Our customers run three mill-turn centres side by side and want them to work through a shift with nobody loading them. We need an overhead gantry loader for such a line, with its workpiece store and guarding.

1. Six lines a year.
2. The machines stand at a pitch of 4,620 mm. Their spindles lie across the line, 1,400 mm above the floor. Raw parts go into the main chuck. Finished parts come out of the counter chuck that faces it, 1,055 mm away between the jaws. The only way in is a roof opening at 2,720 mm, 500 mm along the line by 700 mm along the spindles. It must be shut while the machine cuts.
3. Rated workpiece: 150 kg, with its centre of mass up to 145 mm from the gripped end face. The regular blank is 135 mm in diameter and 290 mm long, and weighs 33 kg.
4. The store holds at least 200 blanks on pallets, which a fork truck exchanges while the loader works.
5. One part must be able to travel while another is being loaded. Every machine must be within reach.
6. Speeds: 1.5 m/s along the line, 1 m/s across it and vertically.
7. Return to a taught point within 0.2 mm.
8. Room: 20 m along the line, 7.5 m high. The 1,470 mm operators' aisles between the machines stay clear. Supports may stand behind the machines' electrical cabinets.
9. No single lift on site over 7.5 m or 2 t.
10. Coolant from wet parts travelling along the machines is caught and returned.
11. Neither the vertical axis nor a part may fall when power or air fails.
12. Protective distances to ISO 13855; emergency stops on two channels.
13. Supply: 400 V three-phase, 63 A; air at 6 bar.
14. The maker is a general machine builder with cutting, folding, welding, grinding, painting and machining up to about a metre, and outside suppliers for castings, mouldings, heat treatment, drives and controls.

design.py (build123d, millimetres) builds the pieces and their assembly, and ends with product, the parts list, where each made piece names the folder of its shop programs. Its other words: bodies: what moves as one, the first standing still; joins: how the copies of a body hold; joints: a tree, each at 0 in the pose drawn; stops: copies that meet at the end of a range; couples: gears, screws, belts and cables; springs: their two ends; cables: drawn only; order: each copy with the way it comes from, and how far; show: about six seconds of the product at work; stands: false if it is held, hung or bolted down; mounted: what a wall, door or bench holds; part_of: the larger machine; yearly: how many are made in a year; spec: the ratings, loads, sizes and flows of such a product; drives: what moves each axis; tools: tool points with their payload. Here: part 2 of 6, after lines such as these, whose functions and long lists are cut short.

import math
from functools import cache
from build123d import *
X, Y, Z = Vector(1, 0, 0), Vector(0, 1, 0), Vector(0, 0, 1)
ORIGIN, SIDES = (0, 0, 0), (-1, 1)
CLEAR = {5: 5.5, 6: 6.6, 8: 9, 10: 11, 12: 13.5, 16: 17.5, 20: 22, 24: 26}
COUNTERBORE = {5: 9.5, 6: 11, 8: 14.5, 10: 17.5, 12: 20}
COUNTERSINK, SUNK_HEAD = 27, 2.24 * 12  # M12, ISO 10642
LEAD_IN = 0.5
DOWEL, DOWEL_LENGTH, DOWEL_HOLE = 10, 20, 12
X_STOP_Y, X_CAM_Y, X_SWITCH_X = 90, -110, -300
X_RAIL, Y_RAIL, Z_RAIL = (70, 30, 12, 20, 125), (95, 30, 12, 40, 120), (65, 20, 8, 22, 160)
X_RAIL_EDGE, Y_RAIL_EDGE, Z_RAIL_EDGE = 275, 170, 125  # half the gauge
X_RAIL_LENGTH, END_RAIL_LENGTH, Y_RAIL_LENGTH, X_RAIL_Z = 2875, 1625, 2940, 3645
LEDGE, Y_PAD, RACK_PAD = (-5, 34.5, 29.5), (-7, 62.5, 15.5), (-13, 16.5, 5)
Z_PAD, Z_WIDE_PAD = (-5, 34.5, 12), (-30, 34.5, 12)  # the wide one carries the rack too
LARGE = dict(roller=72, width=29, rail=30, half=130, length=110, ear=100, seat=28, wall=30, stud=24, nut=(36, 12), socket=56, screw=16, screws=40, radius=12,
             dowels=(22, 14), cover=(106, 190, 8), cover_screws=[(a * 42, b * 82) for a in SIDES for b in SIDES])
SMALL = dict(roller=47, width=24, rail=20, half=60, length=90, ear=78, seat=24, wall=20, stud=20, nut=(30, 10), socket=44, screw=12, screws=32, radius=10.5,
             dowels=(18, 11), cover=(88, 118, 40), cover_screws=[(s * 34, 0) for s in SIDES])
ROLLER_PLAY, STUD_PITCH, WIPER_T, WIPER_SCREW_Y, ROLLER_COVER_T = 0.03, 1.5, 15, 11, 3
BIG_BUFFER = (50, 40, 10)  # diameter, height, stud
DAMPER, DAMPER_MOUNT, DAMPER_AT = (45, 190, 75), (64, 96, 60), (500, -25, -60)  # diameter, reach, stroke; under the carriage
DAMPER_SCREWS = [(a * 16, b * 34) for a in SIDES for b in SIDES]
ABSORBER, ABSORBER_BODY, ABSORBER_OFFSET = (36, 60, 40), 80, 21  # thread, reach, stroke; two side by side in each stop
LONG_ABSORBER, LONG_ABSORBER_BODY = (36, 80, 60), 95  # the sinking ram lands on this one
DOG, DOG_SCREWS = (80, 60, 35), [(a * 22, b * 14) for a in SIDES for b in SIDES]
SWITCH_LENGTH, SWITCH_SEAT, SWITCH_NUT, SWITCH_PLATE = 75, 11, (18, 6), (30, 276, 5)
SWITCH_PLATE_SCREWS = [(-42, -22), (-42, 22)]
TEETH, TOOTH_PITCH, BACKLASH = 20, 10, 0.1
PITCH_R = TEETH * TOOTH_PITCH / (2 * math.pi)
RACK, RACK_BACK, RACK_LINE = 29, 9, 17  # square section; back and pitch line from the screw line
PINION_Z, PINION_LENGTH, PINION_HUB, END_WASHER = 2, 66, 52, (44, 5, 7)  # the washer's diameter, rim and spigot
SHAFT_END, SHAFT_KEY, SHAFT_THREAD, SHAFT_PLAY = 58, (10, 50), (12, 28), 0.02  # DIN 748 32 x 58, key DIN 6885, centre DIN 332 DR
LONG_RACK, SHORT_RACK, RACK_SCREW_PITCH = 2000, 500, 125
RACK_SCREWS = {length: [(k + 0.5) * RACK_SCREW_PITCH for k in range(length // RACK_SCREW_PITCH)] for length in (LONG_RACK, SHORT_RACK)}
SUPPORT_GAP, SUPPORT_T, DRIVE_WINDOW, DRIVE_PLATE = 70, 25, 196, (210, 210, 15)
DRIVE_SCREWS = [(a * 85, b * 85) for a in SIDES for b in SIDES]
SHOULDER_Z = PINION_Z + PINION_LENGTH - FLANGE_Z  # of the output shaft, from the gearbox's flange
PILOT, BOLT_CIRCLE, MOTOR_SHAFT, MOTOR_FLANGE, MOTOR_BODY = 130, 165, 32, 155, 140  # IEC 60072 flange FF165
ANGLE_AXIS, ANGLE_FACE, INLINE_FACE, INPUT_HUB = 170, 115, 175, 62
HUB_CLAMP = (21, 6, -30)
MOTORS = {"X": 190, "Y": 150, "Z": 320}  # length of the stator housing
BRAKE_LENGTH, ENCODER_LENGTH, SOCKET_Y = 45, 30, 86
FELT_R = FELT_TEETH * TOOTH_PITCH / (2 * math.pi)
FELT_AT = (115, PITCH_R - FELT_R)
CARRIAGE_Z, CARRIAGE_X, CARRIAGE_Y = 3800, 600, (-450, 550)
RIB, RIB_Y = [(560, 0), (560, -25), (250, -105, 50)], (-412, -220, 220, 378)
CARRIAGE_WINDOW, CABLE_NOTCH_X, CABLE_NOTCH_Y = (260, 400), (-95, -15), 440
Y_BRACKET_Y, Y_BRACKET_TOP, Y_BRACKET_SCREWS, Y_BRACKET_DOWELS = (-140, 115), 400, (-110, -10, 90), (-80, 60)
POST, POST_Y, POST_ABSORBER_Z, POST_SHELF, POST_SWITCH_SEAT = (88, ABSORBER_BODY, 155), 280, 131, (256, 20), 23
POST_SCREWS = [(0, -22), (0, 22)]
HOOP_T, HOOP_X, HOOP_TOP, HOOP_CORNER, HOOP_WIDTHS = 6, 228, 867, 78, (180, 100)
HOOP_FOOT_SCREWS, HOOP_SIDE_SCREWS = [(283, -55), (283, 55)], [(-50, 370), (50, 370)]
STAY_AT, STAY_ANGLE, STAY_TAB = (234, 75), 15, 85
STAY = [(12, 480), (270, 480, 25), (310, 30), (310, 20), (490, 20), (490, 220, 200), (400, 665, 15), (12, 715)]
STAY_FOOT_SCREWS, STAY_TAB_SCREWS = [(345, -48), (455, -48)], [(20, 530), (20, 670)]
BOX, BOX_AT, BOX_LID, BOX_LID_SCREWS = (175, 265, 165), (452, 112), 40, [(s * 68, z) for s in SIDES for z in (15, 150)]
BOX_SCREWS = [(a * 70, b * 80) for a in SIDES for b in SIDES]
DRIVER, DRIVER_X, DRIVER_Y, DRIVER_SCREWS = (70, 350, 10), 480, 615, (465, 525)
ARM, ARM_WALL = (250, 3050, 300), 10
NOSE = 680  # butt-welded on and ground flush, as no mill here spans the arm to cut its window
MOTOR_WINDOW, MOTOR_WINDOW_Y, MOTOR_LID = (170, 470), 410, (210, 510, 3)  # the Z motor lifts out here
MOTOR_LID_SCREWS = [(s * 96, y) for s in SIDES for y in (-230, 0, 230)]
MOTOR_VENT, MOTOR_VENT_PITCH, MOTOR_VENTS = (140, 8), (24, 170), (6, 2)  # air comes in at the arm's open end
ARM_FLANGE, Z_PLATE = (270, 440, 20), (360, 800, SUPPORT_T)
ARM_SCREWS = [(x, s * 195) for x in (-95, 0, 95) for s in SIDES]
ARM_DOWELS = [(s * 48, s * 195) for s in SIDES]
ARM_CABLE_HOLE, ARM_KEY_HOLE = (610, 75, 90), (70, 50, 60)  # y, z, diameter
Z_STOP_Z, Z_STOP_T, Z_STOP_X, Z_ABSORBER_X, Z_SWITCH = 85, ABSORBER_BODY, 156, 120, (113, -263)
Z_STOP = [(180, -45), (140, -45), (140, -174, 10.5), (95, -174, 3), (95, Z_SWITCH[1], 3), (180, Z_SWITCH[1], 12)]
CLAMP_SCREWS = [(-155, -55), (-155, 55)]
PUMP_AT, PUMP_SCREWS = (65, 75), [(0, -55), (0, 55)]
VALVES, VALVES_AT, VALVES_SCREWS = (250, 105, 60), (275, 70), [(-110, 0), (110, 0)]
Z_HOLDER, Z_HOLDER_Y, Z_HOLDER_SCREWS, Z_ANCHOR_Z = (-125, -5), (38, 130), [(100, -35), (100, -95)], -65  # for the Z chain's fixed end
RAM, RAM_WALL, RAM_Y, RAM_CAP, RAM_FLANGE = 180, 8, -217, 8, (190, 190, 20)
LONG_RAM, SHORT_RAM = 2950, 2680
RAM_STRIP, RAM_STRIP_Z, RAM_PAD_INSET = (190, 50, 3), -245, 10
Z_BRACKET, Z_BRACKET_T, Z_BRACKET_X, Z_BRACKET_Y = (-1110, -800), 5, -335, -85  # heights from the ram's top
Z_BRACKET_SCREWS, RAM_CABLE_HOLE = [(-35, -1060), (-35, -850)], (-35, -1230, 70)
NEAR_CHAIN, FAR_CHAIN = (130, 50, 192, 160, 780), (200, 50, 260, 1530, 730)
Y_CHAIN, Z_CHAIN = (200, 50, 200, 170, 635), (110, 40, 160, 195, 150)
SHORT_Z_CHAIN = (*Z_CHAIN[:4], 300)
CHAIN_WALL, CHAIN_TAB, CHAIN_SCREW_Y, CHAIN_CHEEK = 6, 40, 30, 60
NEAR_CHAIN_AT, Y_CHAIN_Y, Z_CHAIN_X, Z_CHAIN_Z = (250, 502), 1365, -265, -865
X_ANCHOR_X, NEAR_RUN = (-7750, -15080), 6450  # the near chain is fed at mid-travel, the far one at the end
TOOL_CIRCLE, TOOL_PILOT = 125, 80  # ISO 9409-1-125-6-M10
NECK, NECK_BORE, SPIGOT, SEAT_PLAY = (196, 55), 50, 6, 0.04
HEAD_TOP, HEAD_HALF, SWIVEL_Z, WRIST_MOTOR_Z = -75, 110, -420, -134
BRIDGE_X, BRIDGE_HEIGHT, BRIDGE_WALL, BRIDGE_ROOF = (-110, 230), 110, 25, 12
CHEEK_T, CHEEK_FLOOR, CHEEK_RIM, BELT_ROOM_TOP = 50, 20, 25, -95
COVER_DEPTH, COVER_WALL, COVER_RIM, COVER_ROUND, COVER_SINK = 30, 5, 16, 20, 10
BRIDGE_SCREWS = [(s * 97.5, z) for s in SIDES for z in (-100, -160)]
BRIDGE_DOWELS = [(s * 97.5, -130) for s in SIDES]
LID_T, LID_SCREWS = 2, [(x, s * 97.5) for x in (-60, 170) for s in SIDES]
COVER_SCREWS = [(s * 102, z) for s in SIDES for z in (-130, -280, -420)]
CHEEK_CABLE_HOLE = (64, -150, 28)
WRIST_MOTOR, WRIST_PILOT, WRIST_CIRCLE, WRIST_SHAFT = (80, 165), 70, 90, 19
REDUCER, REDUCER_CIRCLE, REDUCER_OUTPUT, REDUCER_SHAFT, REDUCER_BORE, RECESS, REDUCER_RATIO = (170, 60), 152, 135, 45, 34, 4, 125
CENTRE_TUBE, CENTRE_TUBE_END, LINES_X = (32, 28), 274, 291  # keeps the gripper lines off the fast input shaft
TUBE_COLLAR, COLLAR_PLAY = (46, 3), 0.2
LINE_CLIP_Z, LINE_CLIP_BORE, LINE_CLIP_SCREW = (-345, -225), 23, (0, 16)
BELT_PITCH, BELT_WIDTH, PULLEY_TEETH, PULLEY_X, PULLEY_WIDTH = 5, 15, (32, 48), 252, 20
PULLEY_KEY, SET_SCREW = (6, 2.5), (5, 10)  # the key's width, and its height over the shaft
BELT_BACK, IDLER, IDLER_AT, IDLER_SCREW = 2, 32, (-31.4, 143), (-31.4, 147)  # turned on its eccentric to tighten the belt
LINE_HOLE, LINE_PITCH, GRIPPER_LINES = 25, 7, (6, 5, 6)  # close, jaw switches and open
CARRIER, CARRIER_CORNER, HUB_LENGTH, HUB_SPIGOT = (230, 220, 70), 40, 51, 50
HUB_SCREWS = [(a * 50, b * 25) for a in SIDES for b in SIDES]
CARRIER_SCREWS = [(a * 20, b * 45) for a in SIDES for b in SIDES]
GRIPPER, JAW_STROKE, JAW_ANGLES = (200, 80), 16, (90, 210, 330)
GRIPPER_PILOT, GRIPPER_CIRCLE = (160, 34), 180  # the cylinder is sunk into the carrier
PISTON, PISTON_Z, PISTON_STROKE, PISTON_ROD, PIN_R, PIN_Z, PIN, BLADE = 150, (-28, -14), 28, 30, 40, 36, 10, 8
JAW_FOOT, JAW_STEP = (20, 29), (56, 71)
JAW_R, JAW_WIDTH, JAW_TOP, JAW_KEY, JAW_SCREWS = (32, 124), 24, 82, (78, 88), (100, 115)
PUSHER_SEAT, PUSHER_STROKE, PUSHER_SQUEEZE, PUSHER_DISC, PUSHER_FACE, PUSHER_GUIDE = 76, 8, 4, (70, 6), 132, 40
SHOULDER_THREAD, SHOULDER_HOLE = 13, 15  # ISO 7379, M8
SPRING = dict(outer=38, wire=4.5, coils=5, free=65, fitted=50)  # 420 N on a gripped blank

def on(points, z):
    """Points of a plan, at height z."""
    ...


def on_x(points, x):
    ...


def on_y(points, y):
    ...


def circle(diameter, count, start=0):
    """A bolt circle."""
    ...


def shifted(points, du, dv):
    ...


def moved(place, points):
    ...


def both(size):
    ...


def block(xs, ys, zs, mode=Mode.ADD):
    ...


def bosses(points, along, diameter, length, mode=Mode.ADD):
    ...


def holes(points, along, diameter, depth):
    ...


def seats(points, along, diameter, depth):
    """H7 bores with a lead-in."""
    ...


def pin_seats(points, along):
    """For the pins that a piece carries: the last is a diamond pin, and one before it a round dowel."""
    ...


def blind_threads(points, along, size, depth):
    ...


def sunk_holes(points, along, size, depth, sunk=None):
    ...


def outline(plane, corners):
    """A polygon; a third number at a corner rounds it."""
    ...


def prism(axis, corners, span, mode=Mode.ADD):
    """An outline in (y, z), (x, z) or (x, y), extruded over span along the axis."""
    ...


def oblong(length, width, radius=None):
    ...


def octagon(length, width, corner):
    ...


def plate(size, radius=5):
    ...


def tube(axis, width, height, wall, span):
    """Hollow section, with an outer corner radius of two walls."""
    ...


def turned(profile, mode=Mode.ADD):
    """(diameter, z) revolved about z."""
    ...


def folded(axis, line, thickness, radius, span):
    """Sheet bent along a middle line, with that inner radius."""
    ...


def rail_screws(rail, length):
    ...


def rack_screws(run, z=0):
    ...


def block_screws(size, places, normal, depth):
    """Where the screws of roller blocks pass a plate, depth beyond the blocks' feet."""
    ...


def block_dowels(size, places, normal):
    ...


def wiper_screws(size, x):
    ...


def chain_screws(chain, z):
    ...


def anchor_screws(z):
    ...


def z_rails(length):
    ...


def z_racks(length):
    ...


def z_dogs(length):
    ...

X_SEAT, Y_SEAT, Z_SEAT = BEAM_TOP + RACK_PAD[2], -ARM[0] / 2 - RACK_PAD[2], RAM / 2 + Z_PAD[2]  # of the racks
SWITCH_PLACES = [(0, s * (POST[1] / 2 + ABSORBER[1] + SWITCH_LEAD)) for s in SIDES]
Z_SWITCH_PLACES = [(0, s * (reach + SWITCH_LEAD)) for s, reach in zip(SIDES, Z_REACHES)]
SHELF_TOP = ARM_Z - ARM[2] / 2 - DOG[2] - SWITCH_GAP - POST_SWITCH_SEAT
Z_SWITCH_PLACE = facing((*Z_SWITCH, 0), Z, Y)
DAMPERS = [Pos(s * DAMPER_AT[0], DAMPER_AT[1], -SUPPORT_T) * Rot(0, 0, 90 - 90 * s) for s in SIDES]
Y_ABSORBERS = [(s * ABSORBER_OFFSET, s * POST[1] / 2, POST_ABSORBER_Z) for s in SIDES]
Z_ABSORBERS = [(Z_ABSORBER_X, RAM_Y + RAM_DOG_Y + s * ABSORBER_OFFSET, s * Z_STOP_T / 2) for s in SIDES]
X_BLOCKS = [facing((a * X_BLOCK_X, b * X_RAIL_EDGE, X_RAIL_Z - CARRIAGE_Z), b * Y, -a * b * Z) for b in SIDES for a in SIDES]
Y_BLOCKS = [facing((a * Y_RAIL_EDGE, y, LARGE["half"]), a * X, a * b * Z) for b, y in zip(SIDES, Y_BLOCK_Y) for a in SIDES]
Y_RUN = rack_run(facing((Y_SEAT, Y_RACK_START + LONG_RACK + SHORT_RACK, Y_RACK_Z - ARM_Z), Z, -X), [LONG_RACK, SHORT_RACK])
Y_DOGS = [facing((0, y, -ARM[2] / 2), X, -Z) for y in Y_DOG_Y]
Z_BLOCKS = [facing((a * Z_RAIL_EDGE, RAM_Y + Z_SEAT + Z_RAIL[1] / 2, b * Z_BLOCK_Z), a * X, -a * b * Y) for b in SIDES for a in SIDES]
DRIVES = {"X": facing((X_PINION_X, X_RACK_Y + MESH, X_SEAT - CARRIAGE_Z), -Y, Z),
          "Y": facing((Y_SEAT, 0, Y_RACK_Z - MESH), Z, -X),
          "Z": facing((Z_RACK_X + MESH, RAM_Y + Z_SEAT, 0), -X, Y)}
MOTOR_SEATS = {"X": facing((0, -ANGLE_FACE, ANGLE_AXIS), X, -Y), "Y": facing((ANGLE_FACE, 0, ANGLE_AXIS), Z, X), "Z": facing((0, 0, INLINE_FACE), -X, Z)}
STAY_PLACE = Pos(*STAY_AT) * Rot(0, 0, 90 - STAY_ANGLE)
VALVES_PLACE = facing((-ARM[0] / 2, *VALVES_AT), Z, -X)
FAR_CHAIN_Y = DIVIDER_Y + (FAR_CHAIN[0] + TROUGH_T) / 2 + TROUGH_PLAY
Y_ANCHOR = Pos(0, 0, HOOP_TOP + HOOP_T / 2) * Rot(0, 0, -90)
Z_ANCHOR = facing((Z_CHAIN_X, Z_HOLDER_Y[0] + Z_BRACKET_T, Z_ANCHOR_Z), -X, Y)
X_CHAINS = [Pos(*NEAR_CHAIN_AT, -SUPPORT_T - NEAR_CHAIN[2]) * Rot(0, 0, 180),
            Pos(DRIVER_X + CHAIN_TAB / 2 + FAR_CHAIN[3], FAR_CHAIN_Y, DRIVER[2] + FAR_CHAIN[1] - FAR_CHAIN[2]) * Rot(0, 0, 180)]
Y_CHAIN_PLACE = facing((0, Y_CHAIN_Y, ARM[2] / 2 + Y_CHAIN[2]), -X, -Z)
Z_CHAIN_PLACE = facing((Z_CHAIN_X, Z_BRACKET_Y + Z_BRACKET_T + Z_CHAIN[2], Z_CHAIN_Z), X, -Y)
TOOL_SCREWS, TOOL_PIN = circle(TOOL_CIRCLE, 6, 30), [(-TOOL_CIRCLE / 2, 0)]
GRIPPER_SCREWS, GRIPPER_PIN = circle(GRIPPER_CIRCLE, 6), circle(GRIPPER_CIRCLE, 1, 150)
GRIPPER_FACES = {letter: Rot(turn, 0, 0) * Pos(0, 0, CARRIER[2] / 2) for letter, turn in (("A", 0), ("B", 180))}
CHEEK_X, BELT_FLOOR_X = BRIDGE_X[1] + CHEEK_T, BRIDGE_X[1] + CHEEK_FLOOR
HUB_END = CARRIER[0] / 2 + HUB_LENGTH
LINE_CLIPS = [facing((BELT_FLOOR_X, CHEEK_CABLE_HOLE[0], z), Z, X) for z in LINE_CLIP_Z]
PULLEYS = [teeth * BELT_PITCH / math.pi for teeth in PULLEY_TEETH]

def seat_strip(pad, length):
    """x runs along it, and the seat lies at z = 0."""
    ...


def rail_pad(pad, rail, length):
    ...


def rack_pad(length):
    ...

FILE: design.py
def wiper(size):
    with BuildPart() as unit:
        block((-WIPER_T, 0), (-size["width"], 20), both(size["rail"] + 50))
        fillet(unit.edges().filter_by(Axis.X), 6)
        block((-WIPER_T, 0), (-size["width"], 0.2), both(size["rail"] + 0.4), Mode.SUBTRACT)
        holes(wiper_screws(size, 0), -X, CLEAR[6], WIPER_T)
    return unit.part


@cache
def make_large_wiper():
    return wiper(LARGE)


@cache
def make_small_wiper():
    return wiper(SMALL)


@cache
def make_large_buffer():
    diameter, height, stud = BIG_BUFFER
    with BuildPart() as buffer:
        turned([(0, -1.5 * stud), (stud, -1.5 * stud), (stud, 0), (diameter, 0), (diameter, height, diameter / 5), (0, height)])
    return buffer.part


def shock_absorber(size, body):
    thread, reach, stroke = size
    collar = (reach - stroke) / 2
    with BuildPart() as absorber:  # drawn at rest
        turned([(0, -body), (thread - 2, -body), (thread, 1 - body), (thread, 0), (thread + 4, 0), (thread + 4, collar),
                (12, collar), (12, collar + stroke), (26, collar + stroke), (26, reach), (0, reach)])
    return absorber.part


@cache
def make_shock_absorber():
    return shock_absorber(ABSORBER, ABSORBER_BODY)


@cache
def make_long_shock_absorber():
    return shock_absorber(LONG_ABSORBER, LONG_ABSORBER_BODY)


@cache
def make_carriage_damper():
    (diameter, reach, stroke), (length, width, height), axis, button = DAMPER, DAMPER_MOUNT, DAMPER_AT[2] + SUPPORT_T, 15
    with BuildPart() as damper:  # drawn at rest
        block(both(length), both(width), (-height, 0))
        bosses([(-length, 0, axis)], X, diameter, length + reach - stroke - button)
        bosses([(0, 0, axis)], X, 16, reach)
        bosses([(reach, 0, axis)], -X, 38, button)
        sunk_holes(on(DAMPER_SCREWS, -height), Z, 12, height)
    return damper.part


@cache
def make_stop_dog():
    with BuildPart() as dog:
        plate(DOG, None)
        sunk_holes(on(DOG_SCREWS, DOG[2]), -Z, 8, DOG[2])
    return dog.part


@cache
def make_axis_switch():
    with BuildPart() as switch:
        turned([(0, 0), (10.5, 0), (10.5, -4), (12, -4), (12, -55), (9, -55), (9, -SWITCH_LENGTH), (0, -SWITCH_LENGTH)])
    return switch.part


@cache
def make_switch_plate():
    with BuildPart() as holder:
        middle = sum(y for _, y in Z_SWITCH_PLACES) / 2
        prism("Z", [(x, y + middle, r) for x, y, r in oblong(*SWITCH_PLATE[:2], 5)], (0, SWITCH_PLATE[2]))
        prism("Z", [(x + SWITCH_PLATE_SCREWS[0][0] / 2, y, r) for x, y, r in oblong(65, 70, 5)], (0, SWITCH_PLATE[2]))
        holes(on(Z_SWITCH_PLACES, 0), Z, CLEAR[12], SWITCH_PLATE[2])
        holes(on(SWITCH_PLATE_SCREWS, 0), Z, CLEAR[6], SWITCH_PLATE[2])
    return holder.part


# Rack drives
def rack_bar(length):
    """The teeth of the bought rack set aren't drawn: rack and pinion end on their pitch lines"""
    with BuildPart() as rack:
        block((0, length), (-RACK_LINE, RACK_BACK), (0, RACK))
        sunk_holes([(x, 0, RACK) for x in RACK_SCREWS[length]], -Z, 8, RACK)
    return rack.part


@cache
def make_long_rack():
    return rack_bar(LONG_RACK)


@cache
def make_short_rack():
    return rack_bar(SHORT_RACK)


@cache
def make_pinion():
    """Slides onto its key, and is clamped against the shaft's shoulder. The key bears 135 MPa at Z's peak torque."""
    with BuildPart() as pinion:
        bosses([ORIGIN], Z, 2 * (PITCH_R - BACKLASH), RACK)
        bosses([ORIGIN], Z, PINION_HUB, PINION_LENGTH)
        seats([(0, 0, PINION_LENGTH)], -Z, MOTOR_SHAFT, PINION_LENGTH)
        block((0, 19.3), both(SHAFT_KEY[0]), (0, PINION_LENGTH), Mode.SUBTRACT)  # keyway DIN 6885
    return pinion.part


@cache
def make_end_washer():
    (diameter, rim, depth), spigot, cone = END_WASHER, MOTOR_SHAFT - 0.4, (COUNTERSINK - CLEAR[12]) / 2
    with BuildPart() as washer:  # bears on the pinion and stays 1 clear of the shaft's end
        turned([(COUNTERSINK, -rim), (diameter - 2 * LEAD_IN, -rim), (diameter, LEAD_IN - rim), (diameter, 0), (spigot, 0), (spigot, depth - LEAD_IN),
                (spigot - 2 * LEAD_IN, depth), (CLEAR[12], depth), (CLEAR[12], cone - rim)])
    return washer.part


@cache
def make_felt_pinion():
    pitch_circle = 2 * (FELT_R - BACKLASH)
    with BuildPart() as felt:  # meshes with the rack and turns on its hollow axle; drawn on its pitch circle
        turned([(0, 2), (pitch_circle, 2), (pitch_circle, RACK), (20, RACK), (20, SUPPORT_GAP), (10, SUPPORT_GAP), (10, SUPPORT_GAP + 18), (0, SUPPORT_GAP + 18)])
    return felt.part


def drive_seat(place):
    """Window and tapped holes for a drive plate and its felt pinion."""
    along = Plane(place).z_dir
    holes(moved(place, [(0, 0, SUPPORT_GAP)]), along, DRIVE_WINDOW, SUPPORT_T)
    holes(moved(place, on(DRIVE_SCREWS, SUPPORT_GAP)), along, 12, SUPPORT_T)
    holes(moved(place, on([FELT_AT], SUPPORT_GAP)), along, 10, SUPPORT_T)


@cache
def make_drive_plate():
    """Slides in its slots to set the mesh."""
    with BuildPart() as slide:
        plate(DRIVE_PLATE, 12)
        seats([(0, 0, DRIVE_PLATE[2])], -Z, PILOT, DRIVE_PLATE[2])
        holes(on(circle(BOLT_CIRCLE, 4, 45), 0), Z, CLEAR[10], DRIVE_PLATE[2])
        with BuildSketch():
            with Locations(*DRIVE_SCREWS):
                SlotCenterToCenter(6, CLEAR[12], rotation=90)
        extrude(amount=DRIVE_PLATE[2], mode=Mode.SUBTRACT)
    return slide.part


def output_profile(axis, play=0):
    """Output shaft and planet carrier, up to the input hub."""
    top = (INLINE_FACE - 80 if axis == "Z" else ANGLE_AXIS - INPUT_HUB / 2) - 0.1 + 50 * play
    shaft, carrier = 40 + 2 * play, 105 + 2 * play
    return [(shaft, SHOULDER_Z), (shaft, 25 - play), (carrier, 25 - play), (carrier, 80 + play), (shaft, 80 + play), (shaft, top), (0, top)]


def input_length(axis):
    return 75 if axis == "Z" else ANGLE_FACE + 15


@cache
def gearbox(axis):
    seat = MOTOR_SEATS[axis]
    inward = -Plane(seat).z_dir
    with BuildPart() as case:
        plate((MOTOR_BODY, MOTOR_BODY, 20), 12)
        bosses([ORIGIN], -Z, PILOT - SEAT_PLAY, 30)
        bosses([ORIGIN], Z, PILOT, INLINE_FACE if axis == "Z" else ANGLE_AXIS + 65)
        bosses([seat.position], inward, 96, ANGLE_FACE)
        extrude(outline(Plane(seat), oblong(MOTOR_FLANGE, MOTOR_FLANGE, 20)), 18, dir=inward)
        turned([(0, SHOULDER_Z), *output_profile(axis, 0.04)], Mode.SUBTRACT)
        holes([seat.position], inward, PILOT, 4)
        holes(moved(seat, [HUB_CLAMP]), Plane(seat).y_dir, 14, PILOT / 2)  # reaches the clamping screw
        holes([seat.position], inward, INPUT_HUB + 0.08, input_length(axis) + 5.04)
        holes(on(circle(BOLT_CIRCLE, 4, 45), 0), Z, 10, 20)
        holes(moved(seat, circle(BOLT_CIRCLE, 4, 45)), inward, 10, 18)
    return case.part


@cache
def gearbox_output(axis):
    low, seat = SHOULDER_Z - SHAFT_END, MOTOR_SHAFT - SHAFT_PLAY
    with BuildPart() as shaft:
        turned([(0, low), (seat - 2, low), (seat, low + 1), (seat, SHOULDER_Z), *output_profile(axis)])
        block((0, 19), both(SHAFT_KEY[0]), [low + SHAFT_END / 2 + z for z in both(SHAFT_KEY[1])])  # key
        blind_threads([(0, 0, low)], Z, *SHAFT_THREAD)
    return shaft.part


@cache
def gearbox_input(axis):
    with BuildPart() as hub:
        bosses([(0, 0, -5)], -Z, INPUT_HUB, input_length(axis))
        seats([(0, 0, -5)], -Z, MOTOR_SHAFT, 56)
        block((0, INPUT_HUB), both(2), (-61, 0), Mode.SUBTRACT)
        holes([HUB_CLAMP], Y, COUNTERBORE[6], INPUT_HUB)
        holes([HUB_CLAMP], -Y, CLEAR[6], HUB_CLAMP[1])
        holes([HUB_CLAMP], -Y, 6, INPUT_HUB)
    return hub.part


@cache
def servo_stator(axis):
    length = MOTORS[axis]
    with BuildPart() as stator:
        plate((MOTOR_FLANGE, MOTOR_FLANGE, 14), 20)
        bosses([ORIGIN], -Z, PILOT - SEAT_PLAY, 3.5)
        prism("Z", octagon(MOTOR_BODY, MOTOR_BODY, 40), (0, length))
        block(both(36), (0, 100), (length - 50, length - 14))
        bosses([(0, SOCKET_Y, length - 14)], Z, 26, 24)  # keyed M23 socket for power, brake and encoder
        turned([(0, -4), (35.08, -4), (35.08, 29.96), (82, 29.96), (82, length - 19.96), (30.08, length - 19.96), (30.08, length), (0, length)], Mode.SUBTRACT)
        holes(on(circle(BOLT_CIRCLE, 4, 45), 0), Z, CLEAR[10], 14)
    return stator.part


@cache
def servo_rotor(axis):
    length = MOTORS[axis]
    end = length + BRAKE_LENGTH
    with BuildPart() as rotor:
        turned([(0, -58), (MOTOR_SHAFT - 2, -58), (MOTOR_SHAFT, -57), (MOTOR_SHAFT, -3), (35, -3), (35, 30), (80, 30), (80, length - 20),
                (30, length - 20), (30, end - 2), (10, end - 2), (10, end + 15), (0, end + 15)])
    return rotor.part


@cache
def servo_brake(axis):
    with BuildPart() as brake:
        prism("Z", octagon(MOTOR_BODY - 4, MOTOR_BODY - 4, 39), (MOTORS[axis], MOTORS[axis] + BRAKE_LENGTH))
        holes([(0, 0, MOTORS[axis])], Z, 30.2, BRAKE_LENGTH)
    return brake.part


@cache
def servo_encoder(axis):
    low = MOTORS[axis] + BRAKE_LENGTH
    with BuildPart() as encoder:
        turned([(10.2, low), (110, low), (110, low + ENCODER_LENGTH, 8), (0, low + ENCODER_LENGTH), (0, low + 16), (10.2, low + 16)])
    return encoder.part


# Carriage
@cache
def make_carriage_plate():
    (front, back), (left, right) = CARRIAGE_Y, CABLE_NOTCH_X
    notch = [(right, back, 10), (right, CABLE_NOTCH_Y, 15), (left, CABLE_NOTCH_Y, 15), (left, back, 10)]
    with BuildPart() as carriage:
        prism("Z", [(-CARRIAGE_X, front, 20), (CARRIAGE_X, front, 20), (CARRIAGE_X, back, 20), *notch, (-CARRIAGE_X, back, 20)], (-SUPPORT_T, 0))
        prism("Z", oblong(*CARRIAGE_WINDOW, 50), (-SUPPORT_T, 0), Mode.SUBTRACT)
        drive_seat(DRIVES["X"])
        holes(block_screws(LARGE, X_BLOCKS, Z, SUPPORT_T) + block_screws(LARGE, Y_BLOCKS, -Z, 0), -Z, CLEAR[16], SUPPORT_T)
        holes(y_bracket_screws(0) + on(shifted(POST_SCREWS, 0, POST_Y), 0), -Z, CLEAR[12], SUPPORT_T)
        seats(block_dowels(LARGE, X_BLOCKS, Z), Z, DOWEL, DOWEL_HOLE)
        seats(block_dowels(LARGE, Y_BLOCKS, -Z), -Z, DOWEL, DOWEL_HOLE)
        pin_seats(y_bracket_screws(0, Y_BRACKET_DOWELS), -Z)
        holes([p for place in DAMPERS for p in moved(place, DAMPER_SCREWS)], Z, 12, SUPPORT_T)
        holes(on(HOOP_FOOT_SCREWS, 0) + moved(STAY_PLACE, STAY_FOOT_SCREWS) + [(DRIVER_X, y, 0) for y in DRIVER_SCREWS], -Z, 10, SUPPORT_T)
        holes(on(shifted(BOX_SCREWS, *BOX_AT), 0), -Z, CLEAR[6], SUPPORT_T)
        holes(moved(X_CHAINS[0], chain_screws(NEAR_CHAIN, NEAR_CHAIN[2])), Z, 8, SUPPORT_T)
        holes([(X_SWITCH_X, X_CAM_Y, 0)], -Z, 12, SUPPORT_T)
    return carriage.part


@cache
def make_carriage_rib():
    with BuildPart() as rib:
        prism("Y", RIB + [(-x, *rest) for x, *rest in RIB[::-1]], both(SUPPORT_T))
    return rib.part


def y_bracket_screws(z, spots=Y_BRACKET_SCREWS):
    return [(Y_SEAT - SUPPORT_GAP - SUPPORT_T / 2, y, z) for y in spots]


@cache
def make_y_drive_bracket():
    outer, (front, back) = Y_SEAT - SUPPORT_GAP - SUPPORT_T, Y_BRACKET_Y
    with BuildPart() as bracket:
        prism("X", [(front, 0), (back, 0), (back, Y_BRACKET_TOP, 20), (front, Y_BRACKET_TOP, 20)], (outer, outer + SUPPORT_T))
        drive_seat(DRIVES["Y"])
        holes(on_x(HOOP_SIDE_SCREWS, outer), X, 10, SUPPORT_T)
        blind_threads(y_bracket_screws(0), Z, 12, 28)
        seats(y_bracket_screws(0, Y_BRACKET_DOWELS), Z, DOWEL, DOWEL_HOLE)
    return bracket.part


@cache
def make_stop_post():
    (thickness, width, height), (span, shelf) = POST, POST_SHELF
    half = [(width / 2, 0), (width / 2, SHELF_TOP - shelf, 10.5), (span / 2, SHELF_TOP - shelf, 3), (span / 2, SHELF_TOP, 3), (width / 2, SHELF_TOP, 10.5), (width / 2, height)]
    with BuildPart() as post:
        prism("X", half + [(-y, *rest) for y, *rest in half[::-1]], both(thickness))
        blind_threads(on(POST_SCREWS, 0), Z, 12, 28)
        for side, mouth in zip(SIDES, Y_ABSORBERS):
            holes([mouth], -side * Y, ABSORBER[0], width)
        holes(on(SWITCH_PLACES, SHELF_TOP), -Z, CLEAR[12], shelf)
    return post.part


@cache
def make_hoop():
    knee, flat, (wide, narrow) = HOOP_TOP - HOOP_CORNER, HOOP_X - HOOP_CORNER, HOOP_WIDTHS
    edge = [(wide / 2, -1), (wide / 2, Y_BRACKET_TOP), (narrow / 2, knee - 15), (narrow / 2, HOOP_TOP + HOOP_T)]
    with BuildPart() as hoop:
        folded("Y", [(HOOP_X + 80, HOOP_T / 2), (HOOP_X, HOOP_T / 2), (HOOP_X, knee), (flat, HOOP_TOP), (-flat, HOOP_TOP), (-HOOP_X, knee),
                     (-HOOP_X, Y_BRACKET_TOP - 60)], HOOP_T, 1.5 * HOOP_T, both(wide + 2))
        prism("X", edge + [(-y, z) for y, z in edge[::-1]], both(4 * HOOP_X), Mode.INTERSECT)
        holes(on(HOOP_FOOT_SCREWS, 0), Z, CLEAR[10], HOOP_T)
        holes(on_x(HOOP_SIDE_SCREWS, -HOOP_X - HOOP_T / 2), X, CLEAR[10], HOOP_T)
        holes(on_x(STAY_TAB_SCREWS, HOOP_X - HOOP_T / 2), X, 6, HOOP_T)
        holes(moved(Y_ANCHOR, anchor_screws(0)), -Z, 8, HOOP_T)
    return hoop.part


@cache
def make_hoop_stay():
    lean = math.radians(STAY_ANGLE)
    with BuildPart() as stay:
        prism("Y", STAY, both(HOOP_T))
        folded("Z", [(-STAY_TAB * math.cos(lean), -STAY_TAB * math.sin(lean)), (0, 0), (STAY[0][0], 0)], HOOP_T, 1.5 * HOOP_T, (STAY[0][1], STAY[-1][1]))
        folded("X", [(0, STAY[3][1]), (0, HOOP_T / 2), (-70, HOOP_T / 2)], HOOP_T, 1.5 * HOOP_T, (STAY[3][0], STAY[4][0]))
        holes(on(STAY_FOOT_SCREWS, 0), Z, CLEAR[10], HOOP_T)
        holes(moved(STAY_PLACE.inverse(), on_x(STAY_TAB_SCREWS, HOOP_X + HOOP_T / 2)), Vector(math.sin(lean), -math.cos(lean)), CLEAR[6], HOOP_T)
    return stay.part


@cache
def make_junction_box():
    front = -BOX[1] / 2
    seam = (front + BOX_LID, front + BOX_LID + 3)
    with BuildPart() as box:
        plate(BOX, 12)
        chamfer(box.edges().group_by(Axis.Z)[-1], 4)
        prism("Z", oblong(BOX[0] - 8, BOX[1] - 8, 8), (14, BOX[2] - 5), Mode.SUBTRACT)
        holes([(-BOX[0] / 2, 0, 120)], X, 12, 4)  # breather
        for side in SIDES:
            block((side * (BOX[0] / 2 - 1.5), side * BOX[0]), seam, (0, BOX[2]), Mode.SUBTRACT)
        block(both(BOX[0]), seam, (BOX[2] - 1.5, BOX[2]), Mode.SUBTRACT)
        bosses(on_y(BOX_LID_SCREWS, front), -Y, 12, 3)
        bosses([(0, front, BOX[2] / 2)], -Y, 70, 4)
        holes(on(BOX_SCREWS, 0), Z, 6, 12)
    return box.part


@cache
def make_chain_driver():
    with BuildPart() as driver:
        plate(DRIVER)
        holes([(0, y - DRIVER_Y, 0) for y in DRIVER_SCREWS], Z, CLEAR[10], DRIVER[2])
        holes([(0, FAR_CHAIN_Y - DRIVER_Y + y, 0) for _, y, _ in chain_screws(FAR_CHAIN, 0)], Z, 8, DRIVER[2])
    return driver.part


def energy_chain(chain, inner_tab):
    """The bend lies about y and both legs point along x; the upper leg ends in its bracket."""
    width, thickness, radius, fixed, free = chain
    middle, tab = radius - thickness / 2, radius - (thickness if inner_tab else CHAIN_WALL)
    with BuildPart() as band:
        with BuildLine(Plane.XZ) as path:
            Line((fixed, middle), (0, middle))
            ThreePointArc((0, middle), (-middle, 0), (0, -middle))
            Line((0, -middle), (free, -middle))
        with BuildSketch(Plane.YZ.offset(fixed)):
            with Locations((0, middle)):
                Rectangle(width, thickness)
                Rectangle(width - 2 * CHAIN_WALL, thickness - 2 * CHAIN_WALL, mode=Mode.SUBTRACT)
        sweep(path=path.wire())
        block((fixed, fixed + CHAIN_TAB), both(width), (tab, tab + CHAIN_WALL))
        holes(chain_screws(chain, tab), Z, CLEAR[8], CHAIN_WALL)
    return band.part


@cache
def make_near_x_chain():
    return energy_chain(NEAR_CHAIN, False)


@cache
def make_far_x_chain():
    return energy_chain(FAR_CHAIN, True)


@cache
def make_y_chain():
    return energy_chain(Y_CHAIN, False)


@cache
def make_long_z_chain():
    return energy_chain(Z_CHAIN, False)


@cache
def make_short_z_chain():
    return energy_chain(SHORT_Z_CHAIN, False)


def chain_anchor(chain, run=0):
    """The bracket of a chain's fixed end, and the links that lie behind it toward -x."""
    width, thickness = chain[:2]
    inner = both(width - 2 * CHAIN_WALL)
    with BuildPart() as end:
        block((-CHAIN_CHEEK - run, 0), both(width), (0, thickness))
        block((-CHAIN_CHEEK - run, 0), inner, (CHAIN_WALL, thickness - CHAIN_WALL), Mode.SUBTRACT)
        block((-CHAIN_CHEEK, 0), inner, (CHAIN_WALL, thickness), Mode.SUBTRACT)
        block((0, CHAIN_TAB), both(width), (0, CHAIN_WALL))
        holes(anchor_screws(0), Z, CLEAR[8], CHAIN_WALL)
    return end.part


@cache
def make_near_chain_anchor():
    return chain_anchor(NEAR_CHAIN, NEAR_RUN)


@cache
def make_wide_chain_anchor():
    return chain_anchor(Y_CHAIN)


@cache
def make_z_chain_anchor():
    return chain_anchor(Z_CHAIN)


# Cross arm
def arm_tube(span):
    def own(points):
        return [p for p in points if span[0] < Vector(p).Y < span[1]]

    tube("Y", ARM[0], ARM[2], ARM_WALL, span)
    holes(own(rack_screws(Y_RUN, -RACK_PAD[2])), X, 8, ARM_WALL)


@cache
def make_cross_arm():
    with BuildPart() as arm:
        arm_tube((NOSE, ARM[1]))
        holes([p for dog in Y_DOGS for p in moved(dog, DOG_SCREWS)], Z, 8, ARM_WALL)
        holes(moved(Y_CHAIN_PLACE, chain_screws(Y_CHAIN, Y_CHAIN[2])), -Z, 8, ARM_WALL)
    return arm.part


@cache
def make_arm_nose():
    side, top = ARM[0] / 2, ARM[2] / 2
    with BuildPart() as nose:
        arm_tube((0, NOSE))
        prism("Z", [(x, y + MOTOR_WINDOW_Y, r) for x, y, r in oblong(*MOTOR_WINDOW, 20)], (top - ARM_WALL, top), Mode.SUBTRACT)
        holes(on(shifted(MOTOR_LID_SCREWS, 0, MOTOR_WINDOW_Y), top), -Z, 6, ARM_WALL)
        holes(on(shifted(PUMP_SCREWS, *PUMP_AT), top), -Z, 8, ARM_WALL)
        holes(moved(VALVES_PLACE, VALVES_SCREWS), X, 6, ARM_WALL)
        holes(on_x(Z_HOLDER_SCREWS, -side), X, 8, ARM_WALL)
        holes(on_x([ARM_CABLE_HOLE], -side), X, ARM_CABLE_HOLE[2], ARM_WALL)
        holes(on_x([ARM_KEY_HOLE], side), -X, ARM_KEY_HOLE[2], ARM_WALL)
    return nose.part


@cache
def make_y_rail_pad():
    return rail_pad(Y_PAD, Y_RAIL, Y_RAIL_LENGTH)


@cache
def make_y_rack_pad():
    return rack_pad(LONG_RACK + SHORT_RACK)


@cache
def make_z_chain_holder():
    x, y = -(ARM[0] + Z_BRACKET_T) / 2, Z_HOLDER_Y[0] + Z_BRACKET_T / 2
    with BuildPart() as holder:
        folded("Z", [(x, Z_HOLDER_Y[1]), (x, y), (Z_BRACKET_X, y)], Z_BRACKET_T, Z_BRACKET_T, Z_HOLDER)
        holes(on_x(Z_HOLDER_SCREWS, -ARM[0] / 2), -X, CLEAR[8], Z_BRACKET_T)
        holes(moved(Z_ANCHOR, anchor_screws(0)), -Y, CLEAR[8], Z_BRACKET_T)
    return holder.part


@cache
def make_motor_lid():
    with BuildPart() as lid:
        plate(MOTOR_LID, 10)
        holes(on(MOTOR_LID_SCREWS, 0), Z, CLEAR[6], MOTOR_LID[2])
        with BuildSketch():
            with GridLocations(*MOTOR_VENT_PITCH, *MOTOR_VENTS):
                SlotOverall(*MOTOR_VENT, rotation=90)
        extrude(amount=MOTOR_LID[2], mode=Mode.SUBTRACT)
    return lid.part


@cache
def make_arm_flange():
    with BuildPart() as flange:
        plate(ARM_FLANGE, 15)
        prism("Z", oblong(ARM[0] - 2 * ARM_WALL, ARM[2] - 2 * ARM_WALL, ARM_WALL), (0, ARM_FLANGE[2]), Mode.SUBTRACT)
        holes(on(ARM_SCREWS, 0), Z, CLEAR[16], ARM_FLANGE[2])
        seats(on(ARM_DOWELS, ARM_FLANGE[2]), -Z, DOWEL, ARM_FLANGE[2])
    return flange.part


def z_stop_screws(y):
    return [(Z_STOP_X, y, Z_STOP_Z + z) for _, z in POST_SCREWS]

@cache
def make_z_plate():
    back = -ARM_FLANGE[2]
    with BuildPart() as carrier:
        prism("Y", oblong(*Z_PLATE[:2], 15), (back - SUPPORT_T, back))
        drive_seat(DRIVES["Z"])
        holes(on_y(ARM_SCREWS, back), -Y, 16, SUPPORT_T)
        pin_seats(on_y(ARM_DOWELS, back), -Y)
        seats(block_dowels(SMALL, Z_BLOCKS, Y), Y, DOWEL, DOWEL_HOLE)
        holes(block_screws(SMALL, Z_BLOCKS, Y, SUPPORT_T) + on_y(CLAMP_SCREWS, back), -Y, CLEAR[12], SUPPORT_T)
        holes(z_stop_screws(back), -Y, CLEAR[16], SUPPORT_T)
    return carrier.part


@cache
def make_z_stop():
    with BuildPart() as stop:
        prism("Z", Z_STOP, both(Z_STOP_T))
        blind_threads(moved(Pos(0, 0, -Z_STOP_Z), z_stop_screws(Z_STOP[0][1])), -Y, 16, 32)
        for side, mouth in zip(SIDES, Z_ABSORBERS):
            holes([mouth], -side * Z, ABSORBER[0], Z_STOP_T)
        blind_threads(moved(Z_SWITCH_PLACE, SWITCH_PLATE_SCREWS), Y, 6, 14)
    return stop.part


@cache
def make_ram_clamp():
    seat, rail = -ARM_FLANGE[2] - SUPPORT_T, RAM_Y + Z_SEAT
    with BuildPart() as clamp:
        block((-Z_PLATE[0] / 2, -RAM / 2 - 8), (rail - 40, seat), both(160))
        chamfer(clamp.edges().filter_by(Axis.Y), 5)
        block((-Z_RAIL_EDGE - 1, 0), (rail - 0.3, rail + Z_RAIL[1] + 0.3), both(160), Mode.SUBTRACT)
        holes(on_y(CLAMP_SCREWS, seat), -Y, 12, 28)
    return clamp.part


@cache
def make_grease_pump():
    with BuildPart() as pump:
        plate((90, 130, 10))
        plate((80, 80, 230), 8)
        bosses([ORIGIN], Z, 66, 360)
        prism("Z", oblong(170, 90, 8), (360, 375))
        holes(on(PUMP_SCREWS, 0), Z, CLEAR[8], 10)
    return pump.part


@cache
def make_valve_terminal():
    with BuildPart() as terminal:
        plate((*VALVES[:2], 20))
        with Locations((0, 0, 20)):
            with GridLocations(27, 0, 7, 1):
                Box(25, VALVES[1] - 10, VALVES[2] - 20, align=(Align.CENTER, Align.CENTER, Align.MIN))
        holes(on(VALVES_SCREWS, 0), Z, CLEAR[6], 20)
    return terminal.part


# Ram
def ram_tube(length):
    with BuildPart() as ram:
        tube("Z", RAM, RAM, RAM_WALL, (0, length))
        holes([p for dog in z_dogs(length) for p in moved(dog, DOG_SCREWS)], -X, 8, RAM_WALL)
        holes(on_x(shifted(Z_BRACKET_SCREWS, 0, length), -RAM / 2), X, 8, RAM_WALL)
        holes(on_x(shifted([RAM_CABLE_HOLE[:2]], 0, length), -RAM / 2), X, RAM_CABLE_HOLE[2], RAM_WALL)
    return ram.part


@cache
def make_long_ram():
    return ram_tube(LONG_RAM)


@cache
def make_short_ram():
    return ram_tube(SHORT_RAM)


def ram_pad(length, pad):
    with BuildPart() as strip:
        seat_strip(pad, length - 2 * RAM_PAD_INSET)
        holes(on(rail_screws(Z_RAIL, length), 0), -Z, Z_RAIL[2], pad[2])
        if pad is Z_WIDE_PAD:
            holes(moved(z_rails(length)[0].inverse(), rack_screws(z_racks(length))), -Z, 8, pad[2])
    return strip.part


@cache
def make_long_rail_pad():
    return ram_pad(LONG_RAM, Z_PAD)


@cache
def make_short_rail_pad():
    return ram_pad(SHORT_RAM, Z_PAD)


@cache
def make_long_rack_pad():
    return ram_pad(LONG_RAM, Z_WIDE_PAD)


@cache
def make_short_rack_pad():
    return ram_pad(SHORT_RAM, Z_WIDE_PAD)


@cache
def make_ram_strip():
    with BuildPart() as strip:
        plate(RAM_STRIP)
    return strip.part


@cache
def make_ram_cap():
    with BuildPart() as cap:
        plate((RAM, RAM, RAM_CAP), 2 * RAM_WALL)
    return cap.part


@cache
def make_ram_flange():
    with BuildPart() as flange:
        plate(RAM_FLANGE, 20)
        seats([ORIGIN], Z, TOOL_PILOT, RAM_FLANGE[2])
        seats(on(TOOL_PIN, 0), Z, DOWEL, RAM_FLANGE[2])
        holes(on(TOOL_SCREWS, 0), Z, 10, RAM_FLANGE[2])
    return flange.part


@cache
def make_z_chain_bracket():
    x, y = -(RAM + Z_BRACKET_T) / 2, Z_BRACKET_Y + Z_BRACKET_T / 2
    with BuildPart() as bracket:
        folded("Z", [(x, -10), (x, y), (Z_BRACKET_X, y)], Z_BRACKET_T, Z_BRACKET_T, Z_BRACKET)
        prism("Y", [(Z_CHAIN_X + u, Z_BRACKET[1] - 130 + v, r) for u, v, r in oblong(70, 180, 10)], (Z_BRACKET_Y, Z_BRACKET_Y + Z_BRACKET_T), Mode.SUBTRACT)
        holes(on_x(Z_BRACKET_SCREWS, -RAM / 2), -X, CLEAR[8], Z_BRACKET_T)
        holes(moved(Z_CHAIN_PLACE, chain_screws(Z_CHAIN, Z_CHAIN[2])), -Y, CLEAR[8], Z_BRACKET_T)
    return bracket.part


# Swivel head
@cache
def make_head_neck():
    (diameter, height), pilot = NECK, TOOL_PILOT - SEAT_PLAY
    half = [(NECK_BORE, -SPIGOT), (pilot - 2, -SPIGOT), (pilot, 1 - SPIGOT), (pilot, 0), (diameter - 4, 0), (diameter, 2)]
    with BuildPart() as neck:
        turned(half + [(d, height - z) for d, z in half[::-1]])
        holes(on(TOOL_SCREWS, 0), Z, CLEAR[10], height)
        pin_seats(on(TOOL_PIN, 0), Z)
        pin_seats(on(TOOL_PIN, height), -Z)
    return neck.part


def bridge_plan(inset=0):
    left, right, half = BRIDGE_X[0] + inset, BRIDGE_X[1], HEAD_HALF - inset
    return [(left, -half, 50 - inset), (right, -half), (right, half), (left, half, 50 - inset)]


@cache
def make_head_bridge():
    low = HEAD_TOP - BRIDGE_HEIGHT
    with BuildPart() as bridge:
        prism("Z", bridge_plan(), (low, HEAD_TOP))
        prism("Z", bridge_plan(BRIDGE_WALL), (low, HEAD_TOP - BRIDGE_ROOF), Mode.SUBTRACT)  # room for the motor
        seats([(0, 0, HEAD_TOP)], -Z, TOOL_PILOT, BRIDGE_ROOF)
        seats(on(TOOL_PIN, HEAD_TOP), -Z, DOWEL, BRIDGE_ROOF)
        holes(on(TOOL_SCREWS, HEAD_TOP), -Z, CLEAR[10], BRIDGE_ROOF)
        blind_threads(on_x(BRIDGE_SCREWS, BRIDGE_X[1]), -X, 10, 24)
        seats(on_x(BRIDGE_DOWELS, BRIDGE_X[1]), -X, DOWEL, DOWEL_HOLE)
        blind_threads(on(LID_SCREWS, low), Z, 5, 12)
    return bridge.part


@cache
def make_bridge_lid():
    with BuildPart() as lid:
        prism("Z", bridge_plan(1), (0, LID_T))
        holes(on(LID_SCREWS, 0), Z, CLEAR[5], LID_T)
    return lid.part


def cheek_shape(span, inset=0, top=HEAD_TOP, radius=None, mode=Mode.ADD):
    """Straight at the top and round about the swivel axis."""
    half = HEAD_HALF - inset
    corner = [radius] if radius else []
    prism("X", [(-half, SWIVEL_Z), (half, SWIVEL_Z), (half, top, *corner), (-half, top, *corner)], span, mode)
    bosses([(span[0], 0, SWIVEL_Z)], X, 2 * half, span[1] - span[0], mode)


@cache
def make_head_cheek():
    inner = BRIDGE_X[1]
    with BuildPart() as cheek:
        cheek_shape((inner, CHEEK_X))
        cheek_shape((BELT_FLOOR_X, CHEEK_X), CHEEK_RIM, BELT_ROOM_TOP, 20, Mode.SUBTRACT)
        seats([(inner, 0, WRIST_MOTOR_Z)], X, WRIST_PILOT, CHEEK_FLOOR)
        holes(on_x(shifted(circle(WRIST_CIRCLE, 4, 45), 0, WRIST_MOTOR_Z), inner), X, 6, CHEEK_FLOOR)
        holes(on_x(shifted([IDLER_SCREW], 0, SWIVEL_Z), inner), X, 8, CHEEK_FLOOR)
        seats([(inner, 0, SWIVEL_Z)], X, REDUCER[0], RECESS)
        holes([(inner, 0, SWIVEL_Z)], X, REDUCER_SHAFT + 15, CHEEK_FLOOR)
        sunk_holes(on_x(shifted(circle(REDUCER_CIRCLE, 6), 0, SWIVEL_Z), BELT_FLOOR_X), -X, 8, CHEEK_FLOOR)
        sunk_holes(on_x(BRIDGE_SCREWS, CHEEK_X), -X, 10, CHEEK_T)
        pin_seats(on_x(BRIDGE_DOWELS, inner), X)
        blind_threads(on_x(COVER_SCREWS, CHEEK_X), -X, 5, 13)
        holes(on_x([CHEEK_CABLE_HOLE], inner), X, CHEEK_CABLE_HOLE[2], CHEEK_FLOOR)
        blind_threads([p for clip in LINE_CLIPS for p in moved(clip, [LINE_CLIP_SCREW])], -X, 5, 11)
    return cheek.part


@cache
def make_belt_cover():
    outer = CHEEK_X + COVER_DEPTH
    with BuildPart() as cover:
        cheek_shape((CHEEK_X, outer))
        fillet(cover.edges().filter_by(Axis.Y).sort_by_distance((outer, 0, HEAD_TOP))[0], COVER_ROUND)
        cheek_shape((CHEEK_X, outer - COVER_WALL), COVER_RIM, BELT_ROOM_TOP, 20, Mode.SUBTRACT)
        sunk_holes(on_x(COVER_SCREWS, outer), -X, 5, COVER_DEPTH, COVER_SINK)
    return cover.part


@cache
def make_swivel_motor():
    size, length = WRIST_MOTOR
    with BuildPart() as motor:
        plate((size, size, 8), 6)
        bosses([ORIGIN], -Z, WRIST_PILOT - SEAT_PLAY, 3)
        prism("Z", octagon(size, size, 25), (0, length))
        bosses([(-size / 2 - 10, 0, length - 50)], Z, 24, 40)  # keyed socket
        turned([(0, -3), (20.08, -3), (20.08, 17.96), (46, 17.96), (46, 90.04), (15.08, 90.04), (15.08, length - 14), (0, length - 14)], Mode.SUBTRACT)
        holes(on(circle(WRIST_CIRCLE, 4, 45), 0), Z, CLEAR[6], 8)
    return motor.part


@cache
def make_swivel_rotor():
    seat = WRIST_SHAFT - SHAFT_PLAY
    with BuildPart() as rotor:
        turned([(0, -40), (seat - 1, -40), (seat, -39.5), (seat, -22), (20, -22), (20, 18), (45, 18), (45, 90), (15, 90),
                (15, WRIST_MOTOR[1] - 15), (0, WRIST_MOTOR[1] - 15)])
        block((0, WRIST_SHAFT / 2 + PULLEY_KEY[1]), both(PULLEY_KEY[0]), (-38, -24))  # key
    return rotor.part


def over_key(bore, height=0):
    """A point on the axis of a pulley's set screw, which bears on the key and sinks below the teeth."""
    return (bore / 2 + PULLEY_KEY[1] + height, 0, PULLEY_WIDTH / 2)


def pulley(diameter, bore, flanged):
    with BuildPart() as wheel:  # drawn on its pitch circle
        bosses([ORIGIN], Z, diameter, PULLEY_WIDTH)
        if flanged:
            bosses([ORIGIN, (0, 0, PULLEY_WIDTH - 2)], Z, diameter + 7, 2)
        holes([ORIGIN], Z, bore, PULLEY_WIDTH)
        block((0, bore / 2 + 2.8), both(PULLEY_KEY[0]), (0, PULLEY_WIDTH), Mode.SUBTRACT)
        holes([over_key(bore)], X, SET_SCREW[0], diameter / 2)
    return wheel.part


@cache
def make_motor_pulley():
    return pulley(PULLEYS[0], WRIST_SHAFT, True)


@cache
def make_reducer_pulley():
    return pulley(PULLEYS[1], REDUCER_SHAFT, False)  # the slack belt slips on over it


@cache
def make_belt_idler():
    with BuildPart() as idler:
        bosses([(*IDLER_AT, PULLEY_X)], Z, IDLER, PULLEY_WIDTH)
        bosses([(*IDLER_AT, BELT_FLOOR_X)], Z, 24, PULLEY_WIDTH + 3)
        holes([(*IDLER_SCREW, BELT_FLOOR_X)], Z, 8.4, PULLEY_WIDTH + 3)
    return idler.part


@cache
def make_timing_belt():
    wheels = [(Vector(0, 0), PULLEYS[1] / 2), (Vector(0, WRIST_MOTOR_Z - SWIVEL_Z), PULLEYS[0] / 2), (Vector(IDLER_AT), -IDLER / 2 - BELT_BACK)]
    with BuildPart() as belt:
        for back, mode in ((BELT_BACK, Mode.ADD), (0, Mode.SUBTRACT)):
            with BuildSketch():
                with BuildLine():
                    strands = []
                    for (start, first), (end, second) in zip(wheels, wheels[1:] + wheels[:1]):
                        out = (end - start).normalized().rotate(Axis.Z, -math.degrees(math.acos((first - second) / (end - start).length)))
                        strands.append(Line(start + out * (first + back), end + out * (second + back)))
                    for before, after in zip(strands, strands[1:] + strands[:1]):
                        TangentArc(before @ 1, after @ 0, tangent=before % 1)
                make_face()
            extrude(amount=BELT_WIDTH, dir=Z, mode=mode)
    return belt.part


def reducer_flange(play=0):
    """Output flange with the inner race of the crossed-roller bearing."""
    flange, race = REDUCER_OUTPUT - SEAT_PLAY + 2 * play, REDUCER_OUTPUT + 10 + 2 * play
    return [(flange, HUB_END), (flange, HUB_END + 16 - play), (race, HUB_END + 16 - play), (race, HUB_END + 34 + play)]


@cache
def make_reducer_case():
    face = BRIDGE_X[1] + RECESS
    with BuildPart() as case:
        bosses([(0, 0, face)], -Z, REDUCER[0] - SEAT_PLAY, REDUCER[1])
        chamfer(case.edges().filter_by(GeomType.CIRCLE), 1)
        turned([(0, HUB_END), *reducer_flange(0.04), (70.08, HUB_END + 34.04), (70.08, face - 13.96), (REDUCER_SHAFT + 0.08, face - 13.96),
                (REDUCER_SHAFT + 0.08, face), (0, face)], Mode.SUBTRACT)
        holes(on(circle(REDUCER_CIRCLE, 6), face), -Z, 8, 20)
    return case.part


@cache
def make_reducer_output():
    with BuildPart() as flange:
        turned([(REDUCER_BORE, HUB_END), *reducer_flange(), (REDUCER_BORE, HUB_END + 34)])
        holes(on(HUB_SCREWS, HUB_END), Z, 10, 22)
    return flange.part


@cache
def make_reducer_input():
    low, step, end, seat = HUB_END + 34.1, BRIDGE_X[1] + RECESS - 14, PULLEY_X + PULLEY_WIDTH, REDUCER_SHAFT - SHAFT_PLAY
    with BuildPart() as shaft:
        turned([(REDUCER_BORE, low), (70, low), (70, step), (seat, step), (seat, end - 0.5), (seat - 1, end), (REDUCER_BORE, end)])
        block((REDUCER_SHAFT / 2 - 2, REDUCER_SHAFT / 2 + PULLEY_KEY[1]), both(PULLEY_KEY[0]), (PULLEY_X + 2, end - 2))  # key
    return shaft.part


@cache
def make_centre_tube():
    """Slides into the reducer's output, where the hub shuts its collar in; the input shaft runs 1 mm clear of it."""
    (outer, bore), seat, collar, low, end = CENTRE_TUBE, REDUCER_BORE - SEAT_PLAY, TUBE_COLLAR[0], HUB_END - TUBE_COLLAR[1], CENTRE_TUBE_END
    with BuildPart() as sleeve:
        turned([(bore + 2, low), (collar - 2 * LEAD_IN, low), (collar, low + LEAD_IN), (collar, HUB_END), (seat, HUB_END), (seat, HUB_END + 22),
                (outer, HUB_END + 26), (outer, end), (bore + 2, end), (bore, end - 3), (bore, low + 3)])
    return sleeve.part


@cache
def make_line_clip():
    height = LINES_X - BELT_FLOOR_X
    with BuildPart() as clip:  # holds the lines clear of belt and pulleys
        block(both(16), (-5, LINE_CLIP_SCREW[1] + 8), (0, 4))
        block(both(16), both(10), (0, height))
        bosses([(0, -5, height)], Y, LINE_CLIP_BORE + 4, 10)
        holes([(0, -5, height)], Y, LINE_CLIP_BORE, 10)
        holes(on([LINE_CLIP_SCREW], 0), Z, CLEAR[5], 4)
    return clip.part


@cache
def make_swivel_hub():
    low, spigot, outer = CARRIER[0] / 2, HUB_SPIGOT - SEAT_PLAY, REDUCER[0] - 12
    room, floor = TUBE_COLLAR[0] + 1, HUB_END - TUBE_COLLAR[1] - COLLAR_PLAY  # for the centre tube's collar
    with BuildPart() as hub:
        turned([(40, low - RECESS), (spigot - 2, low - RECESS), (spigot, low - RECESS + 1), (spigot, low), (outer - 20, low), (outer, low + 10),
                (outer, HUB_END + RECESS), (REDUCER_OUTPUT + 1, HUB_END + RECESS), (REDUCER_OUTPUT, HUB_END + RECESS - LEAD_IN), (REDUCER_OUTPUT, HUB_END),
                (room, HUB_END), (room, floor), (40, floor)])
        sunk_holes(on(HUB_SCREWS, low), Z, 10, HUB_LENGTH)
        sunk_holes(on(CARRIER_SCREWS, HUB_END), -Z, 10, HUB_LENGTH)
        holes([(-outer / 2, 0, low + HUB_LENGTH / 2)], X, LINE_HOLE, outer)  # the gripper lines leave here
    return hub.part


@cache
def make_line_grommet():
    with BuildPart() as plug:  # keeps chips and coolant out, and grips the lines
        bosses([ORIGIN], Z, LINE_HOLE, 14)
        for k, diameter in enumerate(GRIPPER_LINES, -1):
            holes([(0, k * LINE_PITCH, 0)], Z, diameter, 14)
    return plug.part


@cache
def make_gripper_carrier():
    end = CARRIER[0] / 2
    with BuildPart() as carrier:
        prism("Z", octagon(*CARRIER[:2], CARRIER_CORNER), both(CARRIER[2]))
        holes([(0, 0, -CARRIER[2] / 2)], Z, GRIPPER_PILOT[0], CARRIER[2])
        chamfer(carrier.edges().filter_by(GeomType.CIRCLE), LEAD_IN)
        for face in GRIPPER_FACES.values():
            pin_seats(moved(face, GRIPPER_PIN), -Plane(face).z_dir)
            blind_threads(moved(face, GRIPPER_SCREWS), -Plane(face).z_dir, 8, 22)
        seats([(end, 0, 0)], -X, HUB_SPIGOT, RECESS + 1)
        blind_threads([(end, v, u) for u, v in CARRIER_SCREWS], -X, 10, 24)
    return carrier.part


# Grippers
def jaw_section(play=0, top=JAW_TOP):
    neck, foot, (low, high) = JAW_WIDTH / 2 + play, JAW_WIDTH / 2 + 6 + play, JAW_FOOT
    half = [(foot, low - play), (foot, high + play), (neck, high + play), (neck, top)]
    return half + [(-y, z) for y, z in half[::-1]]


@cache
def make_gripper_body():
    (diameter, height), pilot, low = GRIPPER, GRIPPER_PILOT[0] - SEAT_PLAY, -GRIPPER_PILOT[1]
    well, roof, top = SPRING["outer"] + 2, JAW_STEP[1] + 0.2, PISTON_Z[1] + PISTON_STROKE
    with BuildPart() as body:  # its seals and closing springs aren't drawn
        turned([(0, low), (pilot - 2, low), (pilot, low + 1), (pilot, 0), (diameter, 0), (diameter, height - 2), (diameter - 4, height),
                (well, height), (well, PUSHER_SEAT), (0, PUSHER_SEAT)])
        turned([(0, PISTON_Z[0]), (PISTON + 0.08, PISTON_Z[0]), (PISTON + 0.08, top), (PISTON_ROD + 0.08, top), (PISTON_ROD + 0.08, roof),
                (16, roof), (16, PUSHER_SEAT - 18), (0, PUSHER_SEAT - 18)], Mode.SUBTRACT)
        for angle in JAW_ANGLES:
            way = Plane(Rot(0, 0, angle) * Location(Plane.YZ))
            extrude(outline(way.offset(JAW_STEP[0] - JAW_STROKE - 0.5), jaw_section(0.04)), diameter, dir=way.z_dir, mode=Mode.SUBTRACT)
            extrude(outline(way.offset(JAW_R[0] - JAW_STROKE - 2), jaw_section(0.04, roof)), diameter, dir=way.z_dir, mode=Mode.SUBTRACT)
        sunk_holes(on(GRIPPER_SCREWS, height), -Z, 8, height)
        holes(on(GRIPPER_PIN, 0), Z, DOWEL, DOWEL_HOLE)
        holes([(0, 0, PUSHER_SEAT)], -Z, 8, SHOULDER_HOLE)
    return body.part


@cache
def make_gripper_piston():
    (low, high), arm = PISTON_Z, (PIN_Z - 6, PIN_Z + 6)
    with BuildPart() as piston:
        turned([(0, low), (PISTON, low), (PISTON, high), (PISTON_ROD, high), (PISTON_ROD, arm[1]), (0, arm[1])])
        for angle in JAW_ANGLES:
            way = Plane(Rot(0, 0, angle) * Location(Plane.YZ))
            extrude(outline(way, shifted(oblong(BLADE, arm[1] - arm[0]), 0, PIN_Z)), PIN_R + 7, dir=way.z_dir)
            bosses([way.from_local_coords((0.5 - JAW_WIDTH / 2, PIN_Z, PIN_R))], way.x_dir, PIN, JAW_WIDTH - 1)
        holes([(0, 0, arm[1])], -Z, 17, 13)  # clears the boss of the pusher's screw
    return piston.part


@cache
def make_base_jaw():
    with BuildPart() as jaw:
        prism("X", jaw_section(), JAW_R)
        block((JAW_R[0], JAW_STEP[0]), both(JAW_WIDTH), (JAW_STEP[1], JAW_TOP), Mode.SUBTRACT)
        block((JAW_R[0], PIN_R + JAW_STROKE + 8), both(BLADE + 0.4), (JAW_FOOT[1], JAW_STEP[1]), Mode.SUBTRACT)
        block((JAW_KEY[0] + 0.02, JAW_KEY[1] - 0.02), both(JAW_WIDTH), (JAW_TOP, JAW_TOP + 2.5))
        with BuildSketch(Plane.XZ):
            with Locations((PIN_R + JAW_STROKE / 2, PIN_Z + PISTON_STROKE / 2)):
                SlotCenterToCenter(math.hypot(JAW_STROKE, PISTON_STROKE) + 1, PIN + 0.06, rotation=math.degrees(math.atan2(PISTON_STROKE, JAW_STROKE)))
        extrude(amount=JAW_WIDTH / 2, both=True, mode=Mode.SUBTRACT)
        holes([(x, 0, JAW_TOP) for x in JAW_SCREWS], -Z, 8, 18)
    return jaw.part
